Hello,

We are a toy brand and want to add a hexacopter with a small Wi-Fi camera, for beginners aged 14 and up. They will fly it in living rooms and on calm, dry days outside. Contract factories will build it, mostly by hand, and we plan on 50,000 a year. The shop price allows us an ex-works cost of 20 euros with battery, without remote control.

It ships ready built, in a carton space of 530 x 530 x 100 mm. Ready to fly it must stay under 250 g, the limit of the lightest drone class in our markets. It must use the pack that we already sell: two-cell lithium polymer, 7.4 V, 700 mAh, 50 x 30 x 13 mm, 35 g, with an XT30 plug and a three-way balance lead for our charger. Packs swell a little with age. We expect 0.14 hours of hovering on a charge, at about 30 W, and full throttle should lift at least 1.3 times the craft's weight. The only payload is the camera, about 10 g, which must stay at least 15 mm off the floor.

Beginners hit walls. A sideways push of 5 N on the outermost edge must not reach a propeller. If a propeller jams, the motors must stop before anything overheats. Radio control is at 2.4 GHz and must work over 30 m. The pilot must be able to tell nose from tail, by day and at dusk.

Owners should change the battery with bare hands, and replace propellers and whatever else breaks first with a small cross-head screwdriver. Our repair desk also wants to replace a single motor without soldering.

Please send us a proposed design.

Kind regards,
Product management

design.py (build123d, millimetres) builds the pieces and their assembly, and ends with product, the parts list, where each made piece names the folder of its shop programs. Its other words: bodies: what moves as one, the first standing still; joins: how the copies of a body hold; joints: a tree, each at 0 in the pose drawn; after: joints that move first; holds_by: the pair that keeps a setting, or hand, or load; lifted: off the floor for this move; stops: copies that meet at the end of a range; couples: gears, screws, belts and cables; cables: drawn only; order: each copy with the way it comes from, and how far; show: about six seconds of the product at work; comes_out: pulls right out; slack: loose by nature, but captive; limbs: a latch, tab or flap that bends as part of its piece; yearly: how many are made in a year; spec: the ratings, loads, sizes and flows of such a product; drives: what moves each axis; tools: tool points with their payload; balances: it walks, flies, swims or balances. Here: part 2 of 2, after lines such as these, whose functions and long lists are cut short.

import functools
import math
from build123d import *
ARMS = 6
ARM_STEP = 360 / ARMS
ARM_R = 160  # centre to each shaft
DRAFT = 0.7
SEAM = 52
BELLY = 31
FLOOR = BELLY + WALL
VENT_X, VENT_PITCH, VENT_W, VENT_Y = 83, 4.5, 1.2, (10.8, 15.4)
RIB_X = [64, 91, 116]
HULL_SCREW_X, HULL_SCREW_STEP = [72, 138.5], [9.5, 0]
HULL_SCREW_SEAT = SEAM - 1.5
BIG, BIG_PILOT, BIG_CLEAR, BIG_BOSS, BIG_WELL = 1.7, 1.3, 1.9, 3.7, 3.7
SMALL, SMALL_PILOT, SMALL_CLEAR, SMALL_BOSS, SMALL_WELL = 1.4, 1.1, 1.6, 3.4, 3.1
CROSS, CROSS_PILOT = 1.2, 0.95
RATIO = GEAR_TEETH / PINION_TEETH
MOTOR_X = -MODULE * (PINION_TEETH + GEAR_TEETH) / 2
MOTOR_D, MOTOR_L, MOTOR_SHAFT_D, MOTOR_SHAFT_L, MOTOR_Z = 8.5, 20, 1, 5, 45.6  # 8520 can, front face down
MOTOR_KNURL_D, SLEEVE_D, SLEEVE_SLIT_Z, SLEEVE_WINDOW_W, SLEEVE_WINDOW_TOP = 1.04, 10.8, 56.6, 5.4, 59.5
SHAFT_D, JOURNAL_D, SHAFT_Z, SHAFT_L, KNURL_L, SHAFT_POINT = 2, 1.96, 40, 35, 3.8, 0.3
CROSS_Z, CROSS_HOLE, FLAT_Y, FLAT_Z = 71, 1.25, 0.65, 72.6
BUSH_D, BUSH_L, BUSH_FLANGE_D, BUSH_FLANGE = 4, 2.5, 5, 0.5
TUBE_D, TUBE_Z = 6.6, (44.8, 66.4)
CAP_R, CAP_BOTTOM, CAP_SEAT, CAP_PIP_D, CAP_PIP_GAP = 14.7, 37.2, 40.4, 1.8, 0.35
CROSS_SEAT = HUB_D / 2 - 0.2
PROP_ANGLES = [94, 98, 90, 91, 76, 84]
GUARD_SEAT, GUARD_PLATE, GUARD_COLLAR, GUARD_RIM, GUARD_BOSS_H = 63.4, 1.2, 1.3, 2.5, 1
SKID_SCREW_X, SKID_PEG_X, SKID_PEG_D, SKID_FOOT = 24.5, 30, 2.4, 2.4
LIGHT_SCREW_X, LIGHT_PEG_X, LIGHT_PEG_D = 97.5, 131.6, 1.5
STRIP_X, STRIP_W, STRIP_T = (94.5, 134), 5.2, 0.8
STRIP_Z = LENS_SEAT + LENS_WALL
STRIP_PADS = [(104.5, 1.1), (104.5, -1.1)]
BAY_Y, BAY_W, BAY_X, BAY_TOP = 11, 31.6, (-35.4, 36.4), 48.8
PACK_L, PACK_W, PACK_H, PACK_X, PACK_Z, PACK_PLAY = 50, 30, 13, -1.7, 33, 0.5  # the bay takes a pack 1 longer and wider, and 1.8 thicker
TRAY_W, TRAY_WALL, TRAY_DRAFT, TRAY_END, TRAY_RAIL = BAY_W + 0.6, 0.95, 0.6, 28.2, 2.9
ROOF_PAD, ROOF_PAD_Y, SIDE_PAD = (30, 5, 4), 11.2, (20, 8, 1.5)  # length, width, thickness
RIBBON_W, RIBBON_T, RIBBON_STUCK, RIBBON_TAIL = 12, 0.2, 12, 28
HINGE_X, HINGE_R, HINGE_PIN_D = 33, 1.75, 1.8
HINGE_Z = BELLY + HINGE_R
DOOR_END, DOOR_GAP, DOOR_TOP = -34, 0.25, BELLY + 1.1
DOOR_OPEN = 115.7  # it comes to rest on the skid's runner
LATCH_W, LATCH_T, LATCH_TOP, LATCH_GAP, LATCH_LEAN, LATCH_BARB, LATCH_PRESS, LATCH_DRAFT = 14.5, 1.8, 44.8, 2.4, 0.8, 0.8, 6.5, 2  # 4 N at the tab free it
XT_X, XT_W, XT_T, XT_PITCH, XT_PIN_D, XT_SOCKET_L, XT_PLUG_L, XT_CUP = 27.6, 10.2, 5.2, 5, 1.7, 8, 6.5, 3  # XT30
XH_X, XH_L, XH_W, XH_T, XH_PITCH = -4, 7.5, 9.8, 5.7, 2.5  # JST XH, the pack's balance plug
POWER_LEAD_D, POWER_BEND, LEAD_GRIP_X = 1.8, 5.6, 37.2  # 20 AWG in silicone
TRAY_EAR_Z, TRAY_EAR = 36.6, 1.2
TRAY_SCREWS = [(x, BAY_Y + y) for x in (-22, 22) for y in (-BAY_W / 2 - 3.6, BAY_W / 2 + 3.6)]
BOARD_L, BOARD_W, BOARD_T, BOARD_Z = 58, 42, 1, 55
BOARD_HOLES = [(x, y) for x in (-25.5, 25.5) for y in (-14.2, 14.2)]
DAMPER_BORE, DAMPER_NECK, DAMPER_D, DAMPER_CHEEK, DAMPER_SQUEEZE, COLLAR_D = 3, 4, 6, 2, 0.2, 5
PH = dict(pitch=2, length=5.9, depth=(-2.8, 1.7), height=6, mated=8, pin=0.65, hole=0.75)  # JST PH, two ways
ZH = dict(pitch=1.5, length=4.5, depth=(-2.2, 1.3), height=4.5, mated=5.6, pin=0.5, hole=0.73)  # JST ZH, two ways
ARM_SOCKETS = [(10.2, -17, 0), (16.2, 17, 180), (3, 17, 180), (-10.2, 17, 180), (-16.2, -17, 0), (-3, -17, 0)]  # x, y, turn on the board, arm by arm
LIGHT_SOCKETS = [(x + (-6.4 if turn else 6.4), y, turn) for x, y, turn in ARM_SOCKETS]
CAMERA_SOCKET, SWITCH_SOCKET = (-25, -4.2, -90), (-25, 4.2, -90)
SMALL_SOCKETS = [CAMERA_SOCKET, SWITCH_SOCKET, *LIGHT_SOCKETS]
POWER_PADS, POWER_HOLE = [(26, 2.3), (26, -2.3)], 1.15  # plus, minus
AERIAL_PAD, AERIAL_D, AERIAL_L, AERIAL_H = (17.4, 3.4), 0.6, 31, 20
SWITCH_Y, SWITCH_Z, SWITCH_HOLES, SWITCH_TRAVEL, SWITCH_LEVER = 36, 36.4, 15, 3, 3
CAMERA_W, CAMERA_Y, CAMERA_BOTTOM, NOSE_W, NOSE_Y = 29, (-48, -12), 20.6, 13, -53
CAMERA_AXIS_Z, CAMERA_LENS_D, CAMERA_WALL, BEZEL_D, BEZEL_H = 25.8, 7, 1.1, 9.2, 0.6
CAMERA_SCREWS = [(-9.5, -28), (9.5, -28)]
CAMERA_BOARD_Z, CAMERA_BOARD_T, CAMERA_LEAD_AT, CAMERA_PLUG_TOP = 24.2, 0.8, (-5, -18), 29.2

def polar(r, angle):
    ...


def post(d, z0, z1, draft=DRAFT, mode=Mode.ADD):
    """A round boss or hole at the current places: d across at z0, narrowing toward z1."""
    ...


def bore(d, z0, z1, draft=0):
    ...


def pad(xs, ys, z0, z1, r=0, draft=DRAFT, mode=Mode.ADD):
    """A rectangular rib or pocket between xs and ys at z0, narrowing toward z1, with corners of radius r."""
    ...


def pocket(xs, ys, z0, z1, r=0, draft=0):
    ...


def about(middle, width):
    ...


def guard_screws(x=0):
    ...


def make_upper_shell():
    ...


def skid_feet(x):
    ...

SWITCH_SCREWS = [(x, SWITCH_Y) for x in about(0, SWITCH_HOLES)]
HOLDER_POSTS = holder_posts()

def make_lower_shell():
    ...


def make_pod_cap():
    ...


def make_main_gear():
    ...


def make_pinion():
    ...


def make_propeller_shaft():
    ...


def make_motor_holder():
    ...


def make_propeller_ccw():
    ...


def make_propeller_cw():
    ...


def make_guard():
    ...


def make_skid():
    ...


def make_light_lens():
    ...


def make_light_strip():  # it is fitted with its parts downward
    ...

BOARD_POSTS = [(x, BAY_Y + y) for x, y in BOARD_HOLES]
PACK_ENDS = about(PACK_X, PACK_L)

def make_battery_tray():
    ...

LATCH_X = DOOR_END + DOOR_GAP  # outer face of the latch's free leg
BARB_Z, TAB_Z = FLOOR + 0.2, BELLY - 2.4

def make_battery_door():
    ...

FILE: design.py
def camera_body(side, inset=0.0):
    """The half of the camera's case over (side 1) or under the lens."""
    end = BELLY - inset if side > 0 else CAMERA_BOTTOM + inset
    with BuildPart() as body:
        with BuildSketch(Plane.XY.offset(CAMERA_AXIS_Z)):
            with Locations((0, sum(CAMERA_Y) / 2)):
                RectangleRounded(CAMERA_W - 2 * inset, CAMERA_Y[1] - CAMERA_Y[0] - 2 * inset, 3 - inset)
            with Locations((0, NOSE_Y + 5)):
                RectangleRounded(NOSE_W - 2 * inset, 10 - 2 * inset, 1.6 - inset)
        extrude(amount=end - CAMERA_AXIS_Z, taper=2)
    return body.part


def camera_half(side):
    board = CAMERA_BOARD_Z + CAMERA_BOARD_T * (side > 0)
    with BuildPart() as half:
        add(camera_body(side))
        add(camera_body(side, CAMERA_WALL), mode=Mode.SUBTRACT)
        with Locations(Location((0, NOSE_Y, CAMERA_AXIS_Z), (90, 0, 0))):
            post(BEZEL_D, -0.4, BEZEL_H, 0)
            bore(CAMERA_LENS_D + 0.2, -2, 1)
        split(bisect_by=Plane.XY.offset(CAMERA_AXIS_Z), keep=Keep.TOP if side > 0 else Keep.BOTTOM)
        with Locations(*CAMERA_SCREWS):  # the module is clamped between these posts
            if side > 0:
                post(BIG_BOSS + 0.2, board, BELLY - 0.3, -DRAFT)
            else:
                post(BIG_WELL + 2 * CAMERA_WALL, board, CAMERA_BOTTOM + 0.3, -DRAFT)
                bore(BIG_WELL, board - 1, CAMERA_BOTTOM, -DRAFT)
            bore(BIG_CLEAR, CAMERA_BOTTOM, BELLY)
        if side > 0:
            pocket(about(CAMERA_LEAD_AT[0], 7), about(CAMERA_LEAD_AT[1], 5.4), BELLY - 2, BELLY, 1)
        else:
            for x in (-5, -2.5, 0, 2.5, 5):  # cooling slots
                pocket(about(x, VENT_W), about(-22, 11), CAMERA_BOTTOM, CAMERA_BOTTOM + 2, VENT_W * 0.45)
    return half.part


def make_camera_top():
    return camera_half(1)


def make_camera_bottom():
    return camera_half(-1)


def socket_pins(kind, x, y, turn):
    return [(x + polar(d, turn)[0], y + polar(d, turn)[1]) for d in about(0, kind["pitch"])]


def make_flight_board():
    with BuildPart() as board:
        pad(about(0, BOARD_L), about(0, BOARD_W), 0, BOARD_T, 2, 0)
        with Locations(*BOARD_HOLES):
            bore(DAMPER_NECK, 0, BOARD_T)
        with Locations(AERIAL_PAD, *[p for s in ARM_SOCKETS for p in socket_pins(PH, *s)]):
            bore(PH["hole"], 0, BOARD_T)
        with Locations(*[p for s in SMALL_SOCKETS for p in socket_pins(ZH, *s)]):
            bore(ZH["hole"], 0, BOARD_T)
        with Locations(*POWER_PADS):
            bore(POWER_HOLE, 0, BOARD_T)
    return board.part


# ---------------------------------------------------------------- bought parts

def make_screw(d, length, collar=0):
    """Cross-head tapping screw, with or without a washer collar of that diameter."""
    head_r, head_h = 0.94 * d, 0.83 * d
    with BuildPart() as screw:
        with BuildSketch(Plane.XZ):
            Polygon((0, -length), (0.1 * d, -length), (d / 2, 0.8 * d - length), (d / 2, 0), (head_r, 0), (head_r, head_h / 2), (0.7 * head_r, head_h), (0, head_h), align=None)
        revolve(axis=Axis.Z)
        if collar:
            post(collar, 0, 0.4, 0)
        with Locations((0, 0, head_h)):
            Box(d, 0.25 * d, head_h, mode=Mode.SUBTRACT)
            Box(0.25 * d, d, head_h, mode=Mode.SUBTRACT)
    return screw.part


def make_motor():
    """The can, with its front face on z = 0 and the shaft along +z."""
    with BuildPart() as can:
        post(MOTOR_D, -MOTOR_L, 0, 0)
        fillet(can.edges().group_by(Axis.Z)[-1], 0.4)
        post(3, 0, 0.5, 0)
        bore(MOTOR_D - 1, -MOTOR_L, 0.4 - MOTOR_L)
        bore(MOTOR_SHAFT_D + 0.06, 2 - MOTOR_L, 0.5)
    return can.part


def make_motor_shaft():
    """With a straight knurl for the pinion."""
    with BuildPart() as shaft:
        post(MOTOR_SHAFT_D, 3 - MOTOR_L, 1.2, 0)
        with BuildSketch(Plane.XY.offset(1.2)):
            Polygon(*[polar(MOTOR_KNURL_D / 2 - 0.06 * (k % 2), 15 * k) for k in range(24)], align=None)
        extrude(amount=MOTOR_SHAFT_L - 1.5)
        post(MOTOR_SHAFT_D - 0.1, MOTOR_SHAFT_L - 0.3, MOTOR_SHAFT_L, 25)
    return shaft.part


def make_bush():
    with BuildPart() as bush:
        post(BUSH_D, -BUSH_L, 0, 0)
        chamfer(bush.edges().sort_by(Axis.Z)[0], 0.2)
        post(BUSH_FLANGE_D, 0, BUSH_FLANGE, 0)
        bore(SHAFT_D, -BUSH_L, BUSH_FLANGE)
    return bush.part


def make_damper():
    """Uncompressed, about the middle of the board's thickness."""
    half = BOARD_T / 2 + DAMPER_CHEEK + DAMPER_SQUEEZE
    with BuildPart() as grommet:
        post(DAMPER_D, -half, half, 0)
        chamfer(grommet.edges().filter_by(GeomType.CIRCLE), 0.5)
        bore(DAMPER_D, -BOARD_T / 2, BOARD_T / 2)
        post(DAMPER_NECK, -BOARD_T / 2, BOARD_T / 2, 0)
        bore(DAMPER_BORE, -half, half)
    return grommet.part


def make_socket(kind):
    """JST top-entry header, keyed by the slot in its side."""
    length, (back, front), height = kind["length"], kind["depth"], kind["height"]
    with BuildPart() as socket:
        pad(about(0, length), (back, front), 0, height, draft=0)
        pocket(about(0, length - 1), (back + 0.5, front - 0.5), 1.6, height)
        pocket(about(0, 1.1), (0, front), 1.6, height)
        with Locations(*socket_pins(kind, 0, 0, 0)):
            post(kind["pin"], -3.4, height - 1, 0)
    return socket.part


def make_plug(kind):
    length, (back, front), height = kind["length"], kind["depth"], kind["height"]
    with BuildPart() as plug:
        pad(about(0, length - 1), (back + 0.5, front - 0.5), 1.6, height, draft=0)
        pad(about(0, 1), (0, front), 2.6, height, draft=0)
        pad(about(0, length - 0.1), (back, front), height, kind["mated"], draft=0)
        with Locations(*socket_pins(kind, 0, 0, 0)):
            bore(kind["pin"], 1.6, height - 0.8)
    return plug.part


def xt_outline(inset):
    """XT30 shell, keyed by two cut corners at the minus pole, toward -y."""
    with BuildSketch() as outline:
        Rectangle(XT_T - 2 * inset, XT_W - 2 * inset)
        chamfer(outline.vertices().group_by(Axis.Y)[0], 1.4 - inset / 2)
    return outline.sketch


XT_POLES = [(0, y) for y in about(0, XT_PITCH)]


def make_battery_socket():
    """The craft's half, with its mouth on z = 0, and sleeved solder cups."""
    with BuildPart() as socket:
        extrude(xt_outline(0), amount=XT_SOCKET_L)
        extrude(xt_outline(0.6), amount=5, mode=Mode.SUBTRACT)
        with Locations(*XT_POLES):
            post(XT_PIN_D, 1, XT_SOCKET_L, 0)
            post(2.8, XT_SOCKET_L, XT_SOCKET_L + XT_CUP, 0)
            bore(POWER_LEAD_D + 0.1, XT_SOCKET_L, XT_SOCKET_L + XT_CUP)
    return socket.part


def make_battery_plug():
    with BuildPart() as plug:
        extrude(xt_outline(0), amount=-XT_PLUG_L)
        extrude(xt_outline(0.6), amount=4.8)
        with Locations(*XT_POLES):
            post(2.8, -XT_PLUG_L - XT_CUP, -XT_PLUG_L, 0)
            bore(POWER_LEAD_D + 0.1, -XT_PLUG_L - XT_CUP, -XT_PLUG_L)
            bore(XT_PIN_D - 0.04, 0.5, 5)  # the other half's split pins spring in it
    return plug.part


def make_balance_plug():
    """JST XH housing, lying on z = 0; its three leads enter the flange, on x = 0."""
    with BuildPart() as plug:
        pad((-XH_L, 0), about(0, XH_W - 2.5), 0, XH_T - 1.6, draft=0)
        pad((-1, 0), about(0, XH_W), 0, XH_T, draft=0)
        for y in about(0, XH_PITCH * 1.6):
            pad((1 - XH_L, -1), about(y, 0.8), XH_T - 1.6, XH_T - 0.9, draft=0)
        for y in (-XH_PITCH, 0, XH_PITCH):
            pocket((-XH_L, 2 - XH_L), about(y, 1), 1.5, 2.5)
    return plug.part


def make_battery():
    with BuildPart() as pack:
        pad(about(0, PACK_L), about(0, PACK_W), 0, PACK_H, draft=0)
        fillet(pack.edges().filter_by(Axis.X), 2)
    return pack.part


def make_foam_pad(length, width, thick):
    """Uncompressed, with its sticky face on z = 0. The pack squeezes each pad by 30%, with about 1 N."""
    with BuildPart() as foam:
        pad(about(0, length), about(0, width), -thick, 0, draft=0)
    return foam.part


def make_pull_ribbon():
    """Stuck to the back and the end of the pack; its tail lies free between the pack and the door."""
    with BuildPart() as ribbon:
        pad((-RIBBON_T, RIBBON_STUCK), about(0, RIBBON_W), -RIBBON_T, PACK_H + RIBBON_T, draft=0)
        pad((0, RIBBON_TAIL), about(0, RIBBON_W), -RIBBON_T, 0, draft=0)
        pocket((0, RIBBON_STUCK), about(0, RIBBON_W), 0, PACK_H)
    return ribbon.part


def make_aerial():
    """A quarter wave of wire, bent over under the dome."""
    with BuildPart() as wire:
        with BuildLine(Plane.XZ) as path:
            FilletPolyline((0, -BOARD_T - 0.5), (0, AERIAL_H), (AERIAL_H - AERIAL_L, AERIAL_H), radius=3)
        with BuildSketch(Plane.XY.offset(-BOARD_T - 0.5)):
            Circle(AERIAL_D / 2)
        sweep(path=path.line)
    return wire.part


def make_switch_body():
    """Panel slide switch, its ears on z = 0 and its lever downward."""
    with BuildPart() as body:
        pad(about(0, 19.5), about(0, 5.7), 0, 0.5, 1.5, 0)
        pad(about(0, 10.6), about(0, 5.7), 0, 5, draft=0)
        pocket(about(0, SWITCH_LEVER + SWITCH_TRAVEL), about(0, SWITCH_LEVER + 0.1), 0, 2)
        for x in (-3, 0, 3):
            pad(about(x, 0.5), about(0, 1.4), 5, 7.5, draft=0)
        with Locations(*[(x, 0) for x in about(0, SWITCH_HOLES)]):
            bore(2.2, 0, 0.5)
    return body.part


def make_switch_lever():
    with BuildPart() as lever:
        pad(about(-SWITCH_TRAVEL / 2, SWITCH_LEVER), about(0, SWITCH_LEVER), -7, 1.95, draft=0)
    return lever.part


def make_camera_module():
    """Video board with its radio can, the plug of its lead, the sensor block and the lens."""
    top = CAMERA_BOARD_Z + CAMERA_BOARD_T
    with BuildPart() as module:
        pad(about(0, CAMERA_W - 4), (CAMERA_Y[0] + 2.5, CAMERA_Y[1] - 2.5), CAMERA_BOARD_Z, top, 1, 0)
        pad(about(0, 12), (-36, -23), top, top + 1.8, draft=0)
        pad(about(CAMERA_LEAD_AT[0], 4.2), about(CAMERA_LEAD_AT[1], 3.2), top, CAMERA_PLUG_TOP, draft=0)
        pad(about(0, 8), (NOSE_Y + 4, NOSE_Y + 9), CAMERA_AXIS_Z - 3.9, CAMERA_AXIS_Z + 3.9, draft=0)
        with Locations(Location((0, NOSE_Y, CAMERA_AXIS_Z), (90, 0, 0))):
            post(CAMERA_LENS_D, -4, -0.2, 0)
            bore(4.6, -0.2, -1.1, 55)
        with Locations(*CAMERA_SCREWS):
            bore(BIG_CLEAR, CAMERA_BOARD_Z, top)
    return module.part


# ---------------------------------------------------------------- places

FLIP = Rot(180, 0, 0)
EACH = range(ARMS)
CCW_ARMS, CW_ARMS, FRONT_ARMS, OTHER_ARMS = [0, 2, 4], [1, 3, 5], [4, 5], [0, 1, 2, 3]  # neighbours turn opposite ways all round


def arm(k):
    return Rot(0, 0, ARM_STEP * k)


def pod(k):
    return arm(k) * Pos(ARM_R, 0, 0)


def rotor(k):
    return pod(k) * Rot(0, 0, PROP_ANGLES[k])


def motor_place(k):
    return pod(k) * Pos(MOTOR_X, 0, MOTOR_Z) * FLIP


def socket_place(x, y, turn):
    return Pos(x, BAY_Y + y, BOARD_Z + BOARD_T) * Rot(0, 0, turn)


XT_PLACE = Location((XT_X, BAY_Y, PACK_Z + XT_W / 2), (-90, 0, 0))  # the mated pair lies on the door, plus pole down


def point(place, *xyz):
    return [round(v, 3) for v in (place * Pos(*xyz)).position]


def way(place, *xyz):
    return [round(v, 4) for v in (Vector(point(place, *xyz)) - place.position).normalized()]


if __name__ == "__main__":
    holder, cap, guard, gear, pinion, shaft = make_motor_holder(), make_pod_cap(), make_guard(), make_main_gear(), make_pinion(), make_propeller_shaft()
    ccw, cw, skid, lens, strip = make_propeller_ccw(), make_propeller_cw(), make_skid(), make_light_lens(), make_light_strip()
    motor, motor_shaft, bush, damper, roof_pad, side_pad = make_motor(), make_motor_shaft(), make_bush(), make_damper(), make_foam_pad(*ROOF_PAD), make_foam_pad(*SIDE_PAD)
    ph_socket, ph_plug, zh_socket, zh_plug, collar_screw = make_socket(PH), make_plug(PH), make_socket(ZH), make_plug(ZH), make_screw(SMALL, 5, COLLAR_D)
    big4, big6, big12, big16, small5, small6, small12, cross5 = (make_screw(*size) for size in ((BIG, 4), (BIG, 6), (BIG, 12), (BIG, 16), (SMALL, 5), (SMALL, 6), (SMALL, 12), (CROSS, 5)))
    assembly = Compound(children=[
        Location() * make_lower_shell(),  # Lower shell-1
        Location() * make_upper_shell(),  # Upper shell-1
        *[arm(k) * Pos(HULL_SCREW_X[0], 0, HULL_SCREW_SEAT) * FLIP * big16 for k in EACH],  # Hull screw
        *[arm(k) * Pos(HULL_SCREW_X[1], 0, HULL_SCREW_SEAT) * FLIP * big6 for k in EACH],  # Arm screw
        *[pod(k) * holder for k in EACH],  # Motor holder
        *[pod(k) * Pos(0, 0, TUBE_Z[1]) * bush for k in EACH],  # Upper bush
        *[pod(k) * Pos(0, 0, TUBE_Z[0]) * FLIP * bush for k in EACH],  # Lower bush
        *[motor_place(k) * motor for k in CW_ARMS],  # Clockwise motor
        *[motor_place(k) * motor_shaft for k in CW_ARMS],  # Clockwise motor shaft
        *[motor_place(k) * motor for k in CCW_ARMS],  # Anticlockwise motor
        *[motor_place(k) * motor_shaft for k in CCW_ARMS],  # Anticlockwise motor shaft
        *[pod(k) * Pos(MOTOR_X, 0, 0) * Rot(0, 0, 180) * pinion for k in EACH],  # Pinion
        *[pod(k) * gear for k in EACH],  # Main gear
        *[rotor(k) * shaft for k in EACH],  # Propeller shaft
        *[rotor(k) * ccw for k in CCW_ARMS[:2]],  # White propeller A
        *[rotor(k) * cw for k in CW_ARMS[:2]],  # White propeller B
        rotor(FRONT_ARMS[0]) * ccw,  # Orange propeller A-1
        rotor(FRONT_ARMS[1]) * cw,  # Orange propeller B-1
        *[rotor(k) * Pos(0, -CROSS_SEAT, CROSS_Z) * Rot(90, 0, 0) * cross5 for k in EACH],  # Propeller screw
        *[pod(k) * cap for k in EACH],  # Pod cap
        *[pod(k) * Pos(x, y, CAP_SEAT) * FLIP * small6 for k in EACH for x, y in HOLDER_POSTS[1:]],  # Cap screw
        *[pod(k) * Pos(*HOLDER_POSTS[0], CAP_SEAT) * FLIP * small12 for k in EACH],  # Pod screw
        *[pod(k) * guard for k in EACH],  # Guard
        *[pod(k) * Pos(x, y, GUARD_SEAT + GUARD_PLATE) * small5 for k in EACH for x, y in guard_screws()],  # Guard screw
        *[arm(k) * lens for k in OTHER_ARMS],  # Green lens
        *[arm(k) * lens for k in FRONT_ARMS],  # Red lens
        *[arm(k) * Pos(0, 0, STRIP_Z + STRIP_T) * FLIP * strip for k in EACH],  # Light strip
        *[arm(k) * Pos(LIGHT_SCREW_X, 0, STRIP_Z + STRIP_T) * small5 for k in EACH],  # Light screw
        *[Rot(0, 0, turn) * skid for turn in (0, 180)],  # Skid
        *[Pos(x, y, BELLY - SKID_FOOT) * FLIP * big6 for x, y in skid_feet(SKID_SCREW_X)],  # Skid screw
        Location() * make_battery_door(),  # Battery door-1
        Location() * make_battery_tray(),  # Battery tray-1
        *[Pos(x, y, TRAY_EAR_Z + TRAY_EAR) * small5 for x, y in TRAY_SCREWS],  # Tray screw
        *[Location((PACK_X, BAY_Y, FLOOR), turn) * Pos(0, TRAY_W / 2, 0) * Rot(TRAY_DRAFT - 90, 0, 0) * Pos(0, FLOOR - PACK_Z - PACK_H / 2, 0) * side_pad for turn in (0, 180)],  # Battery pad
        *[Pos(PACK_X, y, BAY_TOP) * roof_pad for y in about(BAY_Y, 2 * ROOF_PAD_Y)],  # Roof pad
        Pos(PACK_X, BAY_Y, PACK_Z) * make_battery(),  # Battery-1
        Pos(PACK_ENDS[0], BAY_Y, PACK_Z) * make_pull_ribbon(),  # Pull ribbon-1
        Pos(XH_X, BAY_Y, PACK_Z + PACK_H) * make_balance_plug(),  # Balance plug-1
        Pos(0, BAY_Y, BOARD_Z) * make_flight_board(),  # Flight board-1
        *[Pos(x, y, BOARD_Z + BOARD_T / 2) * damper for x, y in BOARD_POSTS],  # Board damper
        *[Pos(x, y, BOARD_Z + BOARD_T + DAMPER_CHEEK) * collar_screw for x, y in BOARD_POSTS],  # Board screw
        *[socket_place(*s) * ph_socket for s in ARM_SOCKETS],  # Arm socket
        *[socket_place(*s) * ph_plug for s in ARM_SOCKETS],  # Arm plug
        *[socket_place(*s) * zh_socket for s in SMALL_SOCKETS],  # Small socket
        *[socket_place(*s) * zh_plug for s in SMALL_SOCKETS],  # Small plug
        socket_place(*AERIAL_PAD, 0) * make_aerial(),  # Aerial-1
        XT_PLACE * make_battery_socket(),  # Battery socket-1
        XT_PLACE * make_battery_plug(),  # Battery plug-1
        Pos(0, SWITCH_Y, SWITCH_Z) * make_switch_body(),  # Switch body-1
        Pos(0, SWITCH_Y, SWITCH_Z) * make_switch_lever(),  # Switch lever-1
        *[Pos(x, y, SWITCH_Z + 0.5) * big4 for x, y in SWITCH_SCREWS],  # Switch screw
        Location() * make_camera_top(),  # Camera top-1
        Location() * make_camera_bottom(),  # Camera bottom-1
        Location() * make_camera_module(),  # Camera module-1
        *[Pos(x, y, CAMERA_BOARD_Z - 1) * FLIP * big12 for x, y in CAMERA_SCREWS],  # Camera screw
    ])


# ---------------------------------------------------------------- product

UP, DOWN = [0, 0, 1], [0, 0, -1]
PROPELLERS = ["White propeller A-1", "White propeller B-1", "White propeller A-2", "White propeller B-2", "Orange propeller A-1", "Orange propeller B-1"]
LENSES = [*[f"Green lens-{n}" for n in (1, 2, 3, 4)], "Red lens-1", "Red lens-2"]
MOTOR = "coreless motor 8.5 x 20, knurled shaft 1, 7.4 V, 1.3 A, 60000 rpm unloaded"
SWITCH = "panel slide switch SS-12F15, SPDT, 3 mm travel, 0.5 A 50 V, with detent"


def copies(name, count, first=0):
    return [f"{name}-{first + n + 1}" for n in range(count)]


def motor_copy(k, part=""):
    """A motor's hand is seen from its shaft, here from below. With one gear stage it is that of its propeller seen from above."""
    return f"{'Clockwise' if k in CW_ARMS else 'Anticlockwise'} motor{part}-{k // 2 + 1}"


def put(names, side, travel):
    return {"put": names if isinstance(names, list) else [names], "from": side, "travel": travel}


def lead(d, colour, stations, bodies=()):
    """Stations are places with headings: the first ones on bodies, the rest on the frame."""
    return {"d": d, "finish": f"{colour} plastic", "through": [[body, list(at), list(heading)] for body, (at, heading) in zip([*bodies, *["frame"] * len(stations)], stations)]}


def into_plug(kind, socket, pin, source):
    """A lead comes over from source and drops into its pin."""
    x, y = socket_pins(kind, socket[0], BAY_Y + socket[1], socket[2])[pin]
    heading, top = Vector(x - source[0], y - source[1], 0).normalized(), BOARD_Z + BOARD_T + kind["mated"]
    over = Vector(x, y, top + 4) - heading * 4
    return [([round(v, 3) for v in over], [round(v, 4) for v in heading]), ([round(x, 3), round(y, 3), top], DOWN)]


def arm_leads(k):
    """Two for the motor and two for the lights, along the hollow arm; each pair comes with its own plug."""
    x, top, found = ARM_R + MOTOR_X, MOTOR_Z + MOTOR_L, []
    for pin, s in enumerate((1, -1, 1, -1)):
        if pin < 2:
            d, colour = 0.8, (("red", "blue") if k in CW_ARMS else ("white", "black"))[pin]
            run = [((x + 0.4, 0.6 * s, top - 0.4), UP), ((x - 2.2, 0.6 * s, top + 2.2), (-1, 0, 0)), ((x - 4.8, 0.6 * s, top - 0.4), DOWN), ((x - 4.9, 0.6 * s, top - 3.5), (-0.1, 0, -1)),
                   ((HULL_SCREW_X[1], 3.6 * s, 56), (-1, 0.15 * s, -0.5)), ((RIB_X[2], 2.6 * s, 48), (-1, 0, -0.1)), ((RIB_X[1], 3.4 * s, 46), (-1, 0, 0)),
                   ((HULL_SCREW_X[0], 4.4 * s, 50), (-1, 0, 0.4)), ((52, 1.2 * s, 62), (-1, 0, 0.5))]
        else:
            d, colour = 0.6, ("yellow", "green")[pin - 2]
            run = [((STRIP_PADS[0][0], STRIP_PADS[0][1] * s, STRIP_Z + STRIP_T), UP), ((STRIP_PADS[0][0] - 4, 1.4 * s, 46.4), (-1, 0, 0)), ((RIB_X[1], 2.2 * s, 45), (-1, 0.1 * s, 0)),
                   ((HULL_SCREW_X[0], 5.6 * s, 48.6), (-1, 0, 0.4)), ((52, 2.6 * s, 61), (-1, 0, 0.5))]
        run = [(point(arm(k), *at), way(arm(k), *heading)) for at, heading in run]
        kind, socket = (PH, ARM_SOCKETS[k]) if pin < 2 else (ZH, LIGHT_SOCKETS[k])
        found.append(lead(d, colour, run + into_plug(kind, socket, pin % 2, run[-1][0])))
    return found


def hull_leads():
    found, (x, y), board_top = [], CAMERA_LEAD_AT, CAMERA_BOARD_Z + CAMERA_BOARD_T
    for pin, (s, colour) in enumerate(((1, "red"), (-1, "black"))):
        run = [((x + 0.6 * s, y, CAMERA_PLUG_TOP), UP), ((x + s, y, FLOOR + 4), UP), ((-19 + s, -16, 60), (-0.3, 0.2, 1))]
        found.append(lead(0.8, colour, run + into_plug(ZH, CAMERA_SOCKET, pin, run[-1][0])))
        run = [((3 * pin, SWITCH_Y, SWITCH_Z + 7.5), UP), ((-20 + s, SWITCH_Y, 60), (-0.5, -0.1, 1))]
        found.append(lead(0.8, "red", run + into_plug(ZH, SWITCH_SOCKET, pin, run[-1][0])))
    found.append(lead(0.6, "grey", [((5, -18, board_top), UP), ((5, -22, 28.5), (0, -1, 0)), ((5.5, -40, 28), (0, -1, 0))]))  # the camera's aerial
    return found


def power_leads():
    """The pack's leads and the craft's pigtail meet in the XT30, red at its square end. Both are long enough to be plugged outside the belly."""
    found, bend, top = [], POWER_BEND, PACK_Z + PACK_H
    for (pad_x, pad_y), pole, colour, wide in zip(POWER_PADS, XT_POLES[::-1], ("red", "black"), (2.2, 0)):
        _, plug_y, z = point(XT_PLACE, *pole, -XT_PLUG_L - XT_CUP)
        r, start = bend + wide / 2, top - 1.4
        loop = [((PACK_ENDS[1], plug_y + bend + wide, start), (1, 0, 0)), ((XT_X + r, plug_y + bend + wide, start), (1, 0, 0)), ((XT_X + 2 * r, plug_y + wide / 2, (3 * start + z) / 4), (0, -1, -0.2)),
                ((XT_X + r, plug_y - bend, (start + 2 * z) / 3), (-1, 0, -0.3)), ((XT_X, plug_y, z), (0, 1, 0)), ((XT_X, plug_y + XT_CUP, z), (0, 1, 0))]
        found.append(lead(POWER_LEAD_D, colour, loop, ["pack"] * 4 + ["plug"] * 2))
        _, socket_y, _ = point(XT_PLACE, *pole, XT_SOCKET_L + XT_CUP)
        y, board_top, low = BAY_Y + pad_y, BOARD_Z + BOARD_T, 42.6 - 2 * wide
        loop = [((XT_X, socket_y - XT_CUP, z), (0, 1, 0)), ((XT_X, socket_y, z), (0, 1, 0)), ((XT_X + bend, socket_y + bend, z + wide), (1, 0, 0.1)), ((XT_X + 3.4 * bend, socket_y - 0.6 * bend, low + 1), (1, -1, 0)),
                ((LEAD_GRIP_X + 2.4 * bend, y - 2, low), (0, -1, 0)), ((LEAD_GRIP_X + 1.2 * bend, y - 8, low), (-1, 0, 0)), ((LEAD_GRIP_X + 0.6, y - 2.4, BAY_TOP - 5.6), (-0.2, 0.7, 0.7)), ((LEAD_GRIP_X, y, BAY_TOP), UP),
                ((LEAD_GRIP_X, y, board_top + 1), UP), ((pad_x + bend, y, board_top + 1 + bend), (-1, 0, 0)), ((pad_x, y, board_top), DOWN)]
        found.append(lead(POWER_LEAD_D, colour, loop, ["pigtail"] * 2))
    for y, colour in zip((-XH_PITCH, 0, XH_PITCH), ("black", "blue", "red")):  # the balance lead is folded back over the pack; the charger takes its plug
        found.append(lead(1, colour, [((PACK_ENDS[1] - 1, BAY_Y + y / 2, top), (-1, 0, 0.6)), ((PACK_ENDS[1] - 7, BAY_Y + y / 2, top + 1.6), (-1, 0, 0)), ((XH_X, BAY_Y + y, top + 2), (-1, 0, 0))], ["pack"] * 3))
    return found


def drive_steps(k):
    """Gear and pinion are pressed home on the bench, with their shafts backed up; the holder then takes both by hand."""
    n = k + 1
    return [{"group": f"spindle {n}", "steps": [{"put": [f"Main gear-{n}"]}, put(f"Propeller shaft-{n}", UP, 10)]},
            {"group": f"motor {n}", "steps": [{"put": [motor_copy(k), motor_copy(k, " shaft")]}, put(f"Pinion-{n}", DOWN, 10)]},
            {"group": f"drive {n}", "steps": [{"put": [f"Motor holder-{n}"]}, put(f"Upper bush-{n}", UP, 10), put(f"Lower bush-{n}", DOWN, 10), put(f"@motor {n}", UP, 35), put(f"@spindle {n}", DOWN, 40)]},
            put(f"@drive {n}", UP, 25)]


def spin(turns):
    return {f"rotor {k + 1}": 360 * turns * (1 if k in CCW_ARMS else -1) for k in EACH}


product = {
    "name": "Toy six-rotor camera drone",
    "yearly": 50000,
    "pieces": {
        "Upper shell": {"folder": "upper_shell", "material": "PP", "finish": "white plastic"},
        "Lower shell": {"folder": "lower_shell", "material": "PP", "finish": "white plastic"},
        "Battery tray": {"folder": "battery_tray", "material": "ABS", "finish": "white plastic"},
        "Battery door": {"folder": "battery_door", "material": "PP", "finish": "white plastic"},
        "Pod cap": {"folder": "pod_cap", "material": "PP", "finish": "white plastic"},
        "Motor holder": {"folder": "motor_holder", "material": "PA6", "finish": "black plastic"},
        "Pinion": {"folder": "pinion", "material": "PA6", "finish": "white plastic"},
        "Main gear": {"folder": "main_gear", "material": "acetal (POM)", "finish": "white plastic"},
        "Propeller shaft": {"folder": "propeller_shaft", "material": "stainless steel 304", "finish": "stainless steel"},
        "White propeller A": {"folder": "propeller_ccw", "material": "PP", "finish": "#edf3f3 plastic"},
        "White propeller B": {"folder": "propeller_cw", "material": "PP", "finish": "#edf3f3 plastic"},
        "Orange propeller A": {"folder": "propeller_ccw", "material": "PP", "finish": "#f7861b plastic"},
        "Orange propeller B": {"folder": "propeller_cw", "material": "PP", "finish": "#f7861b plastic"},
        "Guard": {"folder": "guard", "material": "PP", "finish": "white plastic"},
        "Skid": {"folder": "skid", "material": "PP", "finish": "white plastic"},
        "Green lens": {"folder": "light_lens", "material": "PC", "finish": "#b5e6cd plastic"},
        "Red lens": {"folder": "light_lens", "material": "PC", "finish": "#f2b8b0 plastic"},
        "Camera top": {"folder": "camera_top", "material": "ABS", "finish": "black plastic"},
        "Camera bottom": {"folder": "camera_bottom", "material": "ABS", "finish": "black plastic"},
        "Flight board": {"folder": "flight_board", "material": "FR4", "finish": "green"},
        "Light strip": {"folder": "light_strip", "material": "FR4", "finish": "white"},
        "Clockwise motor": {"bought": f"{MOTOR}, red and blue leads", "material": "steel, nickel plated", "finish": "nickel", "grams": 5.47},
        "Clockwise motor shaft": {"bought": f"{MOTOR}, red and blue leads", "material": "stainless steel", "finish": "steel", "grams": 0.18},
        "Anticlockwise motor": {"bought": f"{MOTOR}, white and black leads", "material": "steel, nickel plated", "finish": "nickel", "grams": 5.47},
        "Anticlockwise motor shaft": {"bought": f"{MOTOR}, white and black leads", "material": "stainless steel", "finish": "steel", "grams": 0.18},
        "Upper bush": {"bought": "flanged sintered bush 2 x 4 x 3, flange 5 x 0.5", "material": "sintered bronze", "finish": "bronze", "grams": 0.2},
        "Lower bush": {"bought": "flanged sintered bush 2 x 4 x 3, flange 5 x 0.5", "material": "sintered bronze", "finish": "bronze", "grams": 0.2},
        "Battery": {"bought": "lithium polymer battery pack 2S, 7.4 V, 700 mAh, 25 C, with 20 AWG leads, balance lead, and a protection board that reads its own thermistor", "material": "foil pouch, lithium polymer", "finish": "silver foil", "grams": 35},
        "Battery socket": {"bought": "XT30U-M lead connector, 15 A, on a 20 AWG silicone pigtail", "material": "nylon, brass", "finish": "yellow plastic", "grams": 0.7},
        "Battery plug": {"bought": "XT30U-F lead connector, 15 A", "material": "nylon, brass", "finish": "yellow plastic", "grams": 0.9},
        "Balance plug": {"bought": "JST XH housing XHP-3 with crimp contacts, 3 A", "material": "nylon, bronze", "finish": "white plastic", "grams": 0.25},
        "Pull ribbon": {"bought": "self-adhesive woven polyester pull ribbon 12 x 0.2", "material": "fabric", "finish": "red fabric", "grams": 0.1},
        "Arm socket": {"bought": "JST PH header B2B-PH-K, 2 ways, 2 A", "material": "nylon, brass", "finish": "white plastic", "grams": 0.1},
        "Arm plug": {"bought": "JST PH housing PHR-2 with crimp contacts, 2 A", "material": "nylon, bronze", "finish": "white plastic", "grams": 0.1},
        "Small socket": {"bought": "JST ZH header B2B-ZR, 2 ways, 1 A", "material": "nylon, brass", "finish": "white plastic", "grams": 0.06},
        "Small plug": {"bought": "JST ZH housing ZHR-2 with crimp contacts, 1 A", "material": "nylon, bronze", "finish": "white plastic", "grams": 0.05},
        "Aerial": {"bought": "quarter-wave wire aerial 2.4 GHz, 0.6 x 31", "material": "tinned copper", "finish": "tin", "grams": 0.08},
        "Switch body": {"bought": SWITCH, "material": "zinc steel", "finish": "zinc steel", "grams": 0.8},
        "Switch lever": {"bought": SWITCH, "material": "pom", "finish": "black plastic", "grams": 0.1},
        "Camera module": {"bought": "Wi-Fi camera module 720p with lens, aerial and plug-in lead, 5 to 9 V, 1 W", "material": "circuit board, glass", "finish": "black plastic", "grams": 4},
        "Board damper": {"bought": "flight controller damping grommet 3 x 6 x 5.4, for a 4 mm hole, 30 Shore A", "material": "silicone", "finish": "blue rubber", "grams": 0.11},
        "Battery pad": {"bought": "self-adhesive soft polyurethane foam pad 20 x 8 x 1.5", "material": "foam", "finish": "black foam", "grams": 0.02},
        "Roof pad": {"bought": "self-adhesive soft polyurethane foam strip 30 x 5 x 4", "material": "foam", "finish": "black foam", "grams": 0.03},
        "Hull screw": {"bought": "TAPPING 1.7x16"},
        "Arm screw": {"bought": "TAPPING 1.7x6"},
        "Skid screw": {"bought": "TAPPING 1.7x6"},
        "Camera screw": {"bought": "TAPPING 1.7x12"},
        "Cap screw": {"bought": "TAPPING 1.4x6"},
        "Pod screw": {"bought": "TAPPING 1.4x12"},
        "Guard screw": {"bought": "TAPPING 1.4x5"},
        "Light screw": {"bought": "TAPPING 1.4x5"},
        "Tray screw": {"bought": "TAPPING 1.4x5"},
        "Board screw": {"bought": "washer-head tapping screw 1.4 x 5, collar 5, cross recess", "material": "zinc steel", "finish": "zinc steel", "grams": 0.14,
                        "threads": [{"male": True, "d": SMALL, "pitch": -0.63, "from": [0, 0, 0], "to": [0, 0, -5]}]},
        "Switch screw": {"bought": "TAPPING 1.7x4"},
        "Propeller screw": {"bought": "TAPPING 1.2x5"},
    },
    "bodies": {
        "frame": ["Lower shell-1"],
        **{f"rotor {k + 1}": [f"Propeller shaft-{k + 1}", f"Main gear-{k + 1}", PROPELLERS[k], f"Propeller screw-{k + 1}"] for k in EACH},
        **{f"armature {k + 1}": [motor_copy(k, " shaft"), f"Pinion-{k + 1}"] for k in EACH},
        "door": ["Battery door-1"],
        "pack": ["Battery-1", "Balance plug-1", "Pull ribbon-1"],
        "plug": ["Battery plug-1"],
        "pigtail": ["Battery socket-1"],
        "switch": ["Switch lever-1"],
    },

    "joins": [
        *[[part, f"Motor holder-{k + 1}", "press"] for k in EACH for part in (f"Upper bush-{k + 1}", f"Lower bush-{k + 1}", motor_copy(k))],
        *[[f"Pinion-{k + 1}", motor_copy(k, " shaft"), "press"] for k in EACH],
        *[[f"Main gear-{k + 1}", f"Propeller shaft-{k + 1}", "press"] for k in EACH],
        *[[foam, "Battery tray-1", "glue"] for foam in (*copies("Battery pad", 2), *copies("Roof pad", 2))],
        ["Pull ribbon-1", "Battery-1", "glue"], ["Balance plug-1", "Battery-1", "rests"],
        *[[socket, "Flight board-1", "solder"] for socket in (*copies("Arm socket", ARMS), *copies("Small socket", len(SMALL_SOCKETS)), "Aerial-1")],
        # The plugs are held by their contacts and pull out by hand
        *[[f"{kind} plug-{n + 1}", f"{kind} socket-{n + 1}", "press"] for kind, count in (("Arm", ARMS), ("Small", len(SMALL_SOCKETS))) for n in range(count)],
    ],
    "joints": [
        *[{"name": f"rotor {k + 1}", "type": "hinge", "on": "frame", "moves": f"rotor {k + 1}", "at": point(pod(k), 0, 0, SEAM), "axis": UP} for k in EACH],
        *[{"name": f"armature {k + 1}", "type": "hinge", "on": "frame", "moves": f"armature {k + 1}", "at": point(pod(k), MOTOR_X, 0, MOTOR_Z), "axis": UP} for k in EACH],
        {"name": "door", "type": "hinge", "on": "frame", "moves": "door", "at": [HINGE_X, BAY_Y, HINGE_Z], "axis": [0, -1, 0], "range": [0, DOOR_OPEN], "after": {"latch": LATCH_PRESS}, "lifted": True,
         "holds_by": ["Battery door-1", "Lower shell-1"]},
        {"name": "pack", "type": "slide", "on": "frame", "moves": "pack", "at": [PACK_X, BAY_Y, PACK_Z], "axis": DOWN, "range": [0, PACK_H + 3], "after": {"door": DOOR_OPEN, "latch": LATCH_PRESS},
         "comes_out": True, "lifted": True, "holds_by": ["Battery-1", "Battery pad-1"]},
        {"name": "plug", "type": "ball", "on": "pack", "moves": "plug", "at": point(XT_PLACE, 0, 0, -XT_PLUG_L - XT_CUP), "axis": [0, 1, 0], "slack": True},  # it hangs on the pack's leads, shut in by the door
        {"name": "unplug", "type": "slide", "on": "plug", "moves": "pigtail", "at": point(XT_PLACE, 0, 0, 0), "axis": [0, 1, 0], "range": [0, 6], "after": {"pack": PACK_H + 3, "door": DOOR_OPEN, "latch": LATCH_PRESS},
         "comes_out": True, "lifted": True, "holds_by": ["Battery socket-1", "Battery plug-1"]},
        {"name": "switch", "type": "slide", "on": "frame", "moves": "switch", "at": [0, SWITCH_Y, SWITCH_Z], "axis": [1, 0, 0], "range": [0, SWITCH_TRAVEL], "holds_by": ["Switch lever-1", "Switch body-1"]},
    ],
    "limbs": [{"name": "latch", "of": "Battery door-1", "box": [[DOOR_END - 1, BAY_Y - LATCH_W / 2 - 0.5, TAB_Z - 0.5], [LATCH_X + LATCH_T + LATCH_GAP / 2, BAY_Y + LATCH_W / 2 + 0.5, LATCH_TOP - LATCH_T - 0.8]],
               "at": [LATCH_X + LATCH_T / 2 + LATCH_LEAN, BAY_Y, LATCH_TOP - LATCH_T - 0.8], "axis": [0, -1, 0], "range": [0, 8]}],
    "stops": [{"joint": "door", "at": 0, "between": ["Battery door-1", "Battery tray-1"]}, {"joint": "door", "at": DOOR_OPEN, "between": ["Battery door-1", "Skid-1"]},
              {"joint": "pack", "at": 0, "between": ["Battery-1", "Roof pad-1"]}, {"joint": "unplug", "at": 0, "between": ["Battery socket-1", "Battery plug-1"]},
              *[{"joint": "switch", "at": at, "between": ["Switch lever-1", "Switch body-1"]} for at in (0, SWITCH_TRAVEL)]],
    "couples": [{"follows": f"armature {k + 1}", "drive": f"rotor {k + 1}", "ratio": -RATIO, "between": [f"Pinion-{k + 1}", f"Main gear-{k + 1}"]} for k in EACH],
    # A motor gives 1.18 mN m for each ampere over 0.08, and the gears 6 to 1 at 90%: 5.8 mN m at the propeller at a steady 1 A, 7.7 at 1.3 A.
    # Hovering takes 5.1 mN m at 5,600 rpm. Full throttle on 7.4 V gives 6,900 rpm and one and a half times the weight.
    "drives": [{"joint": f"rotor {k + 1}", "by": [motor_copy(k), motor_copy(k, " shaft")], "rated": 0.0058, "peak": 0.0077, "speed": 41400, "brake": False} for k in EACH],
    "tools": [{"on": "Camera bottom-1", "at": [0, NOSE_Y, CAMERA_AXIS_Z], "payload_kg": 0.01}],
    "balances": True,
    # VBAT, 7.4 V and 8.1 A (10 A on a full pack), comes from the protected pack through the XT30, the 20 AWG pigtail (red on J1.1, marked +) and the 12 A fuse F1. It feeds the six motors, 1.3 A each, on J2 to J7, switched by Q1 to Q6.
    # A blocked motor (1.76 ohm) would draw 4.8 A. Each switch has a 50 milliohm shunt (R21 to R26) that the processor reads in every pulse: it holds each motor under the 2 A of its plug, and stops all six when one stays at that limit for 0.2 s.
    # VSW, 7.4 V and 0.25 A, comes through the 0.5 A resettable fuse F2 and the slide switch (J9). It feeds the camera (J8, 0.14 A), the regulator, and the six light strips (J10 to J15, 11 mA each, switched by Q7).
    # +3V3, 40 mA, comes from the regulator U4. It feeds the processor U1, the gyroscope and accelerometer U2 (I2C) and the radio U3 (SPI) with its wire aerial.
    # Switching off takes the drive from all gates, and resistors hold them low: the motors stop. There are no brakes, encoders or fans.
    "cables": [*[c for k in EACH for c in arm_leads(k)], *hull_leads(), *power_leads()],
    "order": [
        {"put": ["Lower shell-1"]},
        put(LENSES, UP, 25), put(copies("Light strip", ARMS), UP, 20), put(copies("Light screw", ARMS), UP, 20),
        put(["Switch body-1", "Switch lever-1"], UP, 30), put(copies("Switch screw", 2), UP, 25),
        {"group": "tray", "steps": [{"put": ["Battery tray-1"]}, put(copies("Roof pad", 2), DOWN, 20), *[{"put": [f"Battery pad-{n}"], "path": [[0, y, 0], [0, 0, -20]]} for n, y in ((1, -5), (2, 5))]]},
        {"group": "pack", "steps": [{"put": ["Battery-1"]}, put("Pull ribbon-1", [-1, 0, 0], 30), put("Balance plug-1", UP, 10)]},
        {"group": "pair", "steps": [{"put": ["Battery plug-1"]}, put("Battery socket-1", [0, 1, 0], 10)]},
        put("Battery door-1", UP, 30), put("@pack", UP, 30), put("@pair", UP, 30), put("@tray", UP, 30), put(copies("Tray screw", 4), UP, 30),
        *[step for k in EACH for step in drive_steps(k)],
        put(copies("Pod cap", ARMS), DOWN, 15), put(copies("Cap screw", 2 * ARMS), DOWN, 15),
        {"group": "board", "steps": [{"put": ["Flight board-1"]}, put([*copies("Arm socket", ARMS), *copies("Small socket", len(SMALL_SOCKETS)), "Aerial-1"], UP, 10), put(copies("Board damper", 4), UP, 10)]},
        put("@board", UP, 20), put(copies("Board screw", 4), UP, 15),
        {"group": "camera", "steps": [{"put": ["Camera bottom-1"]}, put("Camera module-1", UP, 10), put("Camera top-1", UP, 10)]},
        put("@camera", DOWN, 15), put(copies("Camera screw", 2), DOWN, 20),
        put([*copies("Arm plug", ARMS), *copies("Small plug", len(SMALL_SOCKETS))], UP, 12),
        put("Upper shell-1", UP, 35), put([*copies("Hull screw", ARMS), *copies("Arm screw", ARMS), *copies("Pod screw", ARMS)], DOWN, 40),
        put(copies("Skid", 2), DOWN, 15), put(copies("Skid screw", 4), DOWN, 15),
        put(copies("Guard", ARMS), UP, 25), put(copies("Guard screw", 3 * ARMS), UP, 15),
        put(PROPELLERS, UP, 20),
        *[put(f"Propeller screw-{k + 1}", way(rotor(k), 0, -1, 0), 8) for k in EACH],
    ],
    "show": [{"move": spin(1), "seconds": 1.5}, {"light": True, "seconds": 0.5}, {"move": spin(9), "seconds": 4, "steady": True}],
    "spec": {"grams": 250, "volts": 7.4, "watts": 30, "run_hours": 0.14},
}
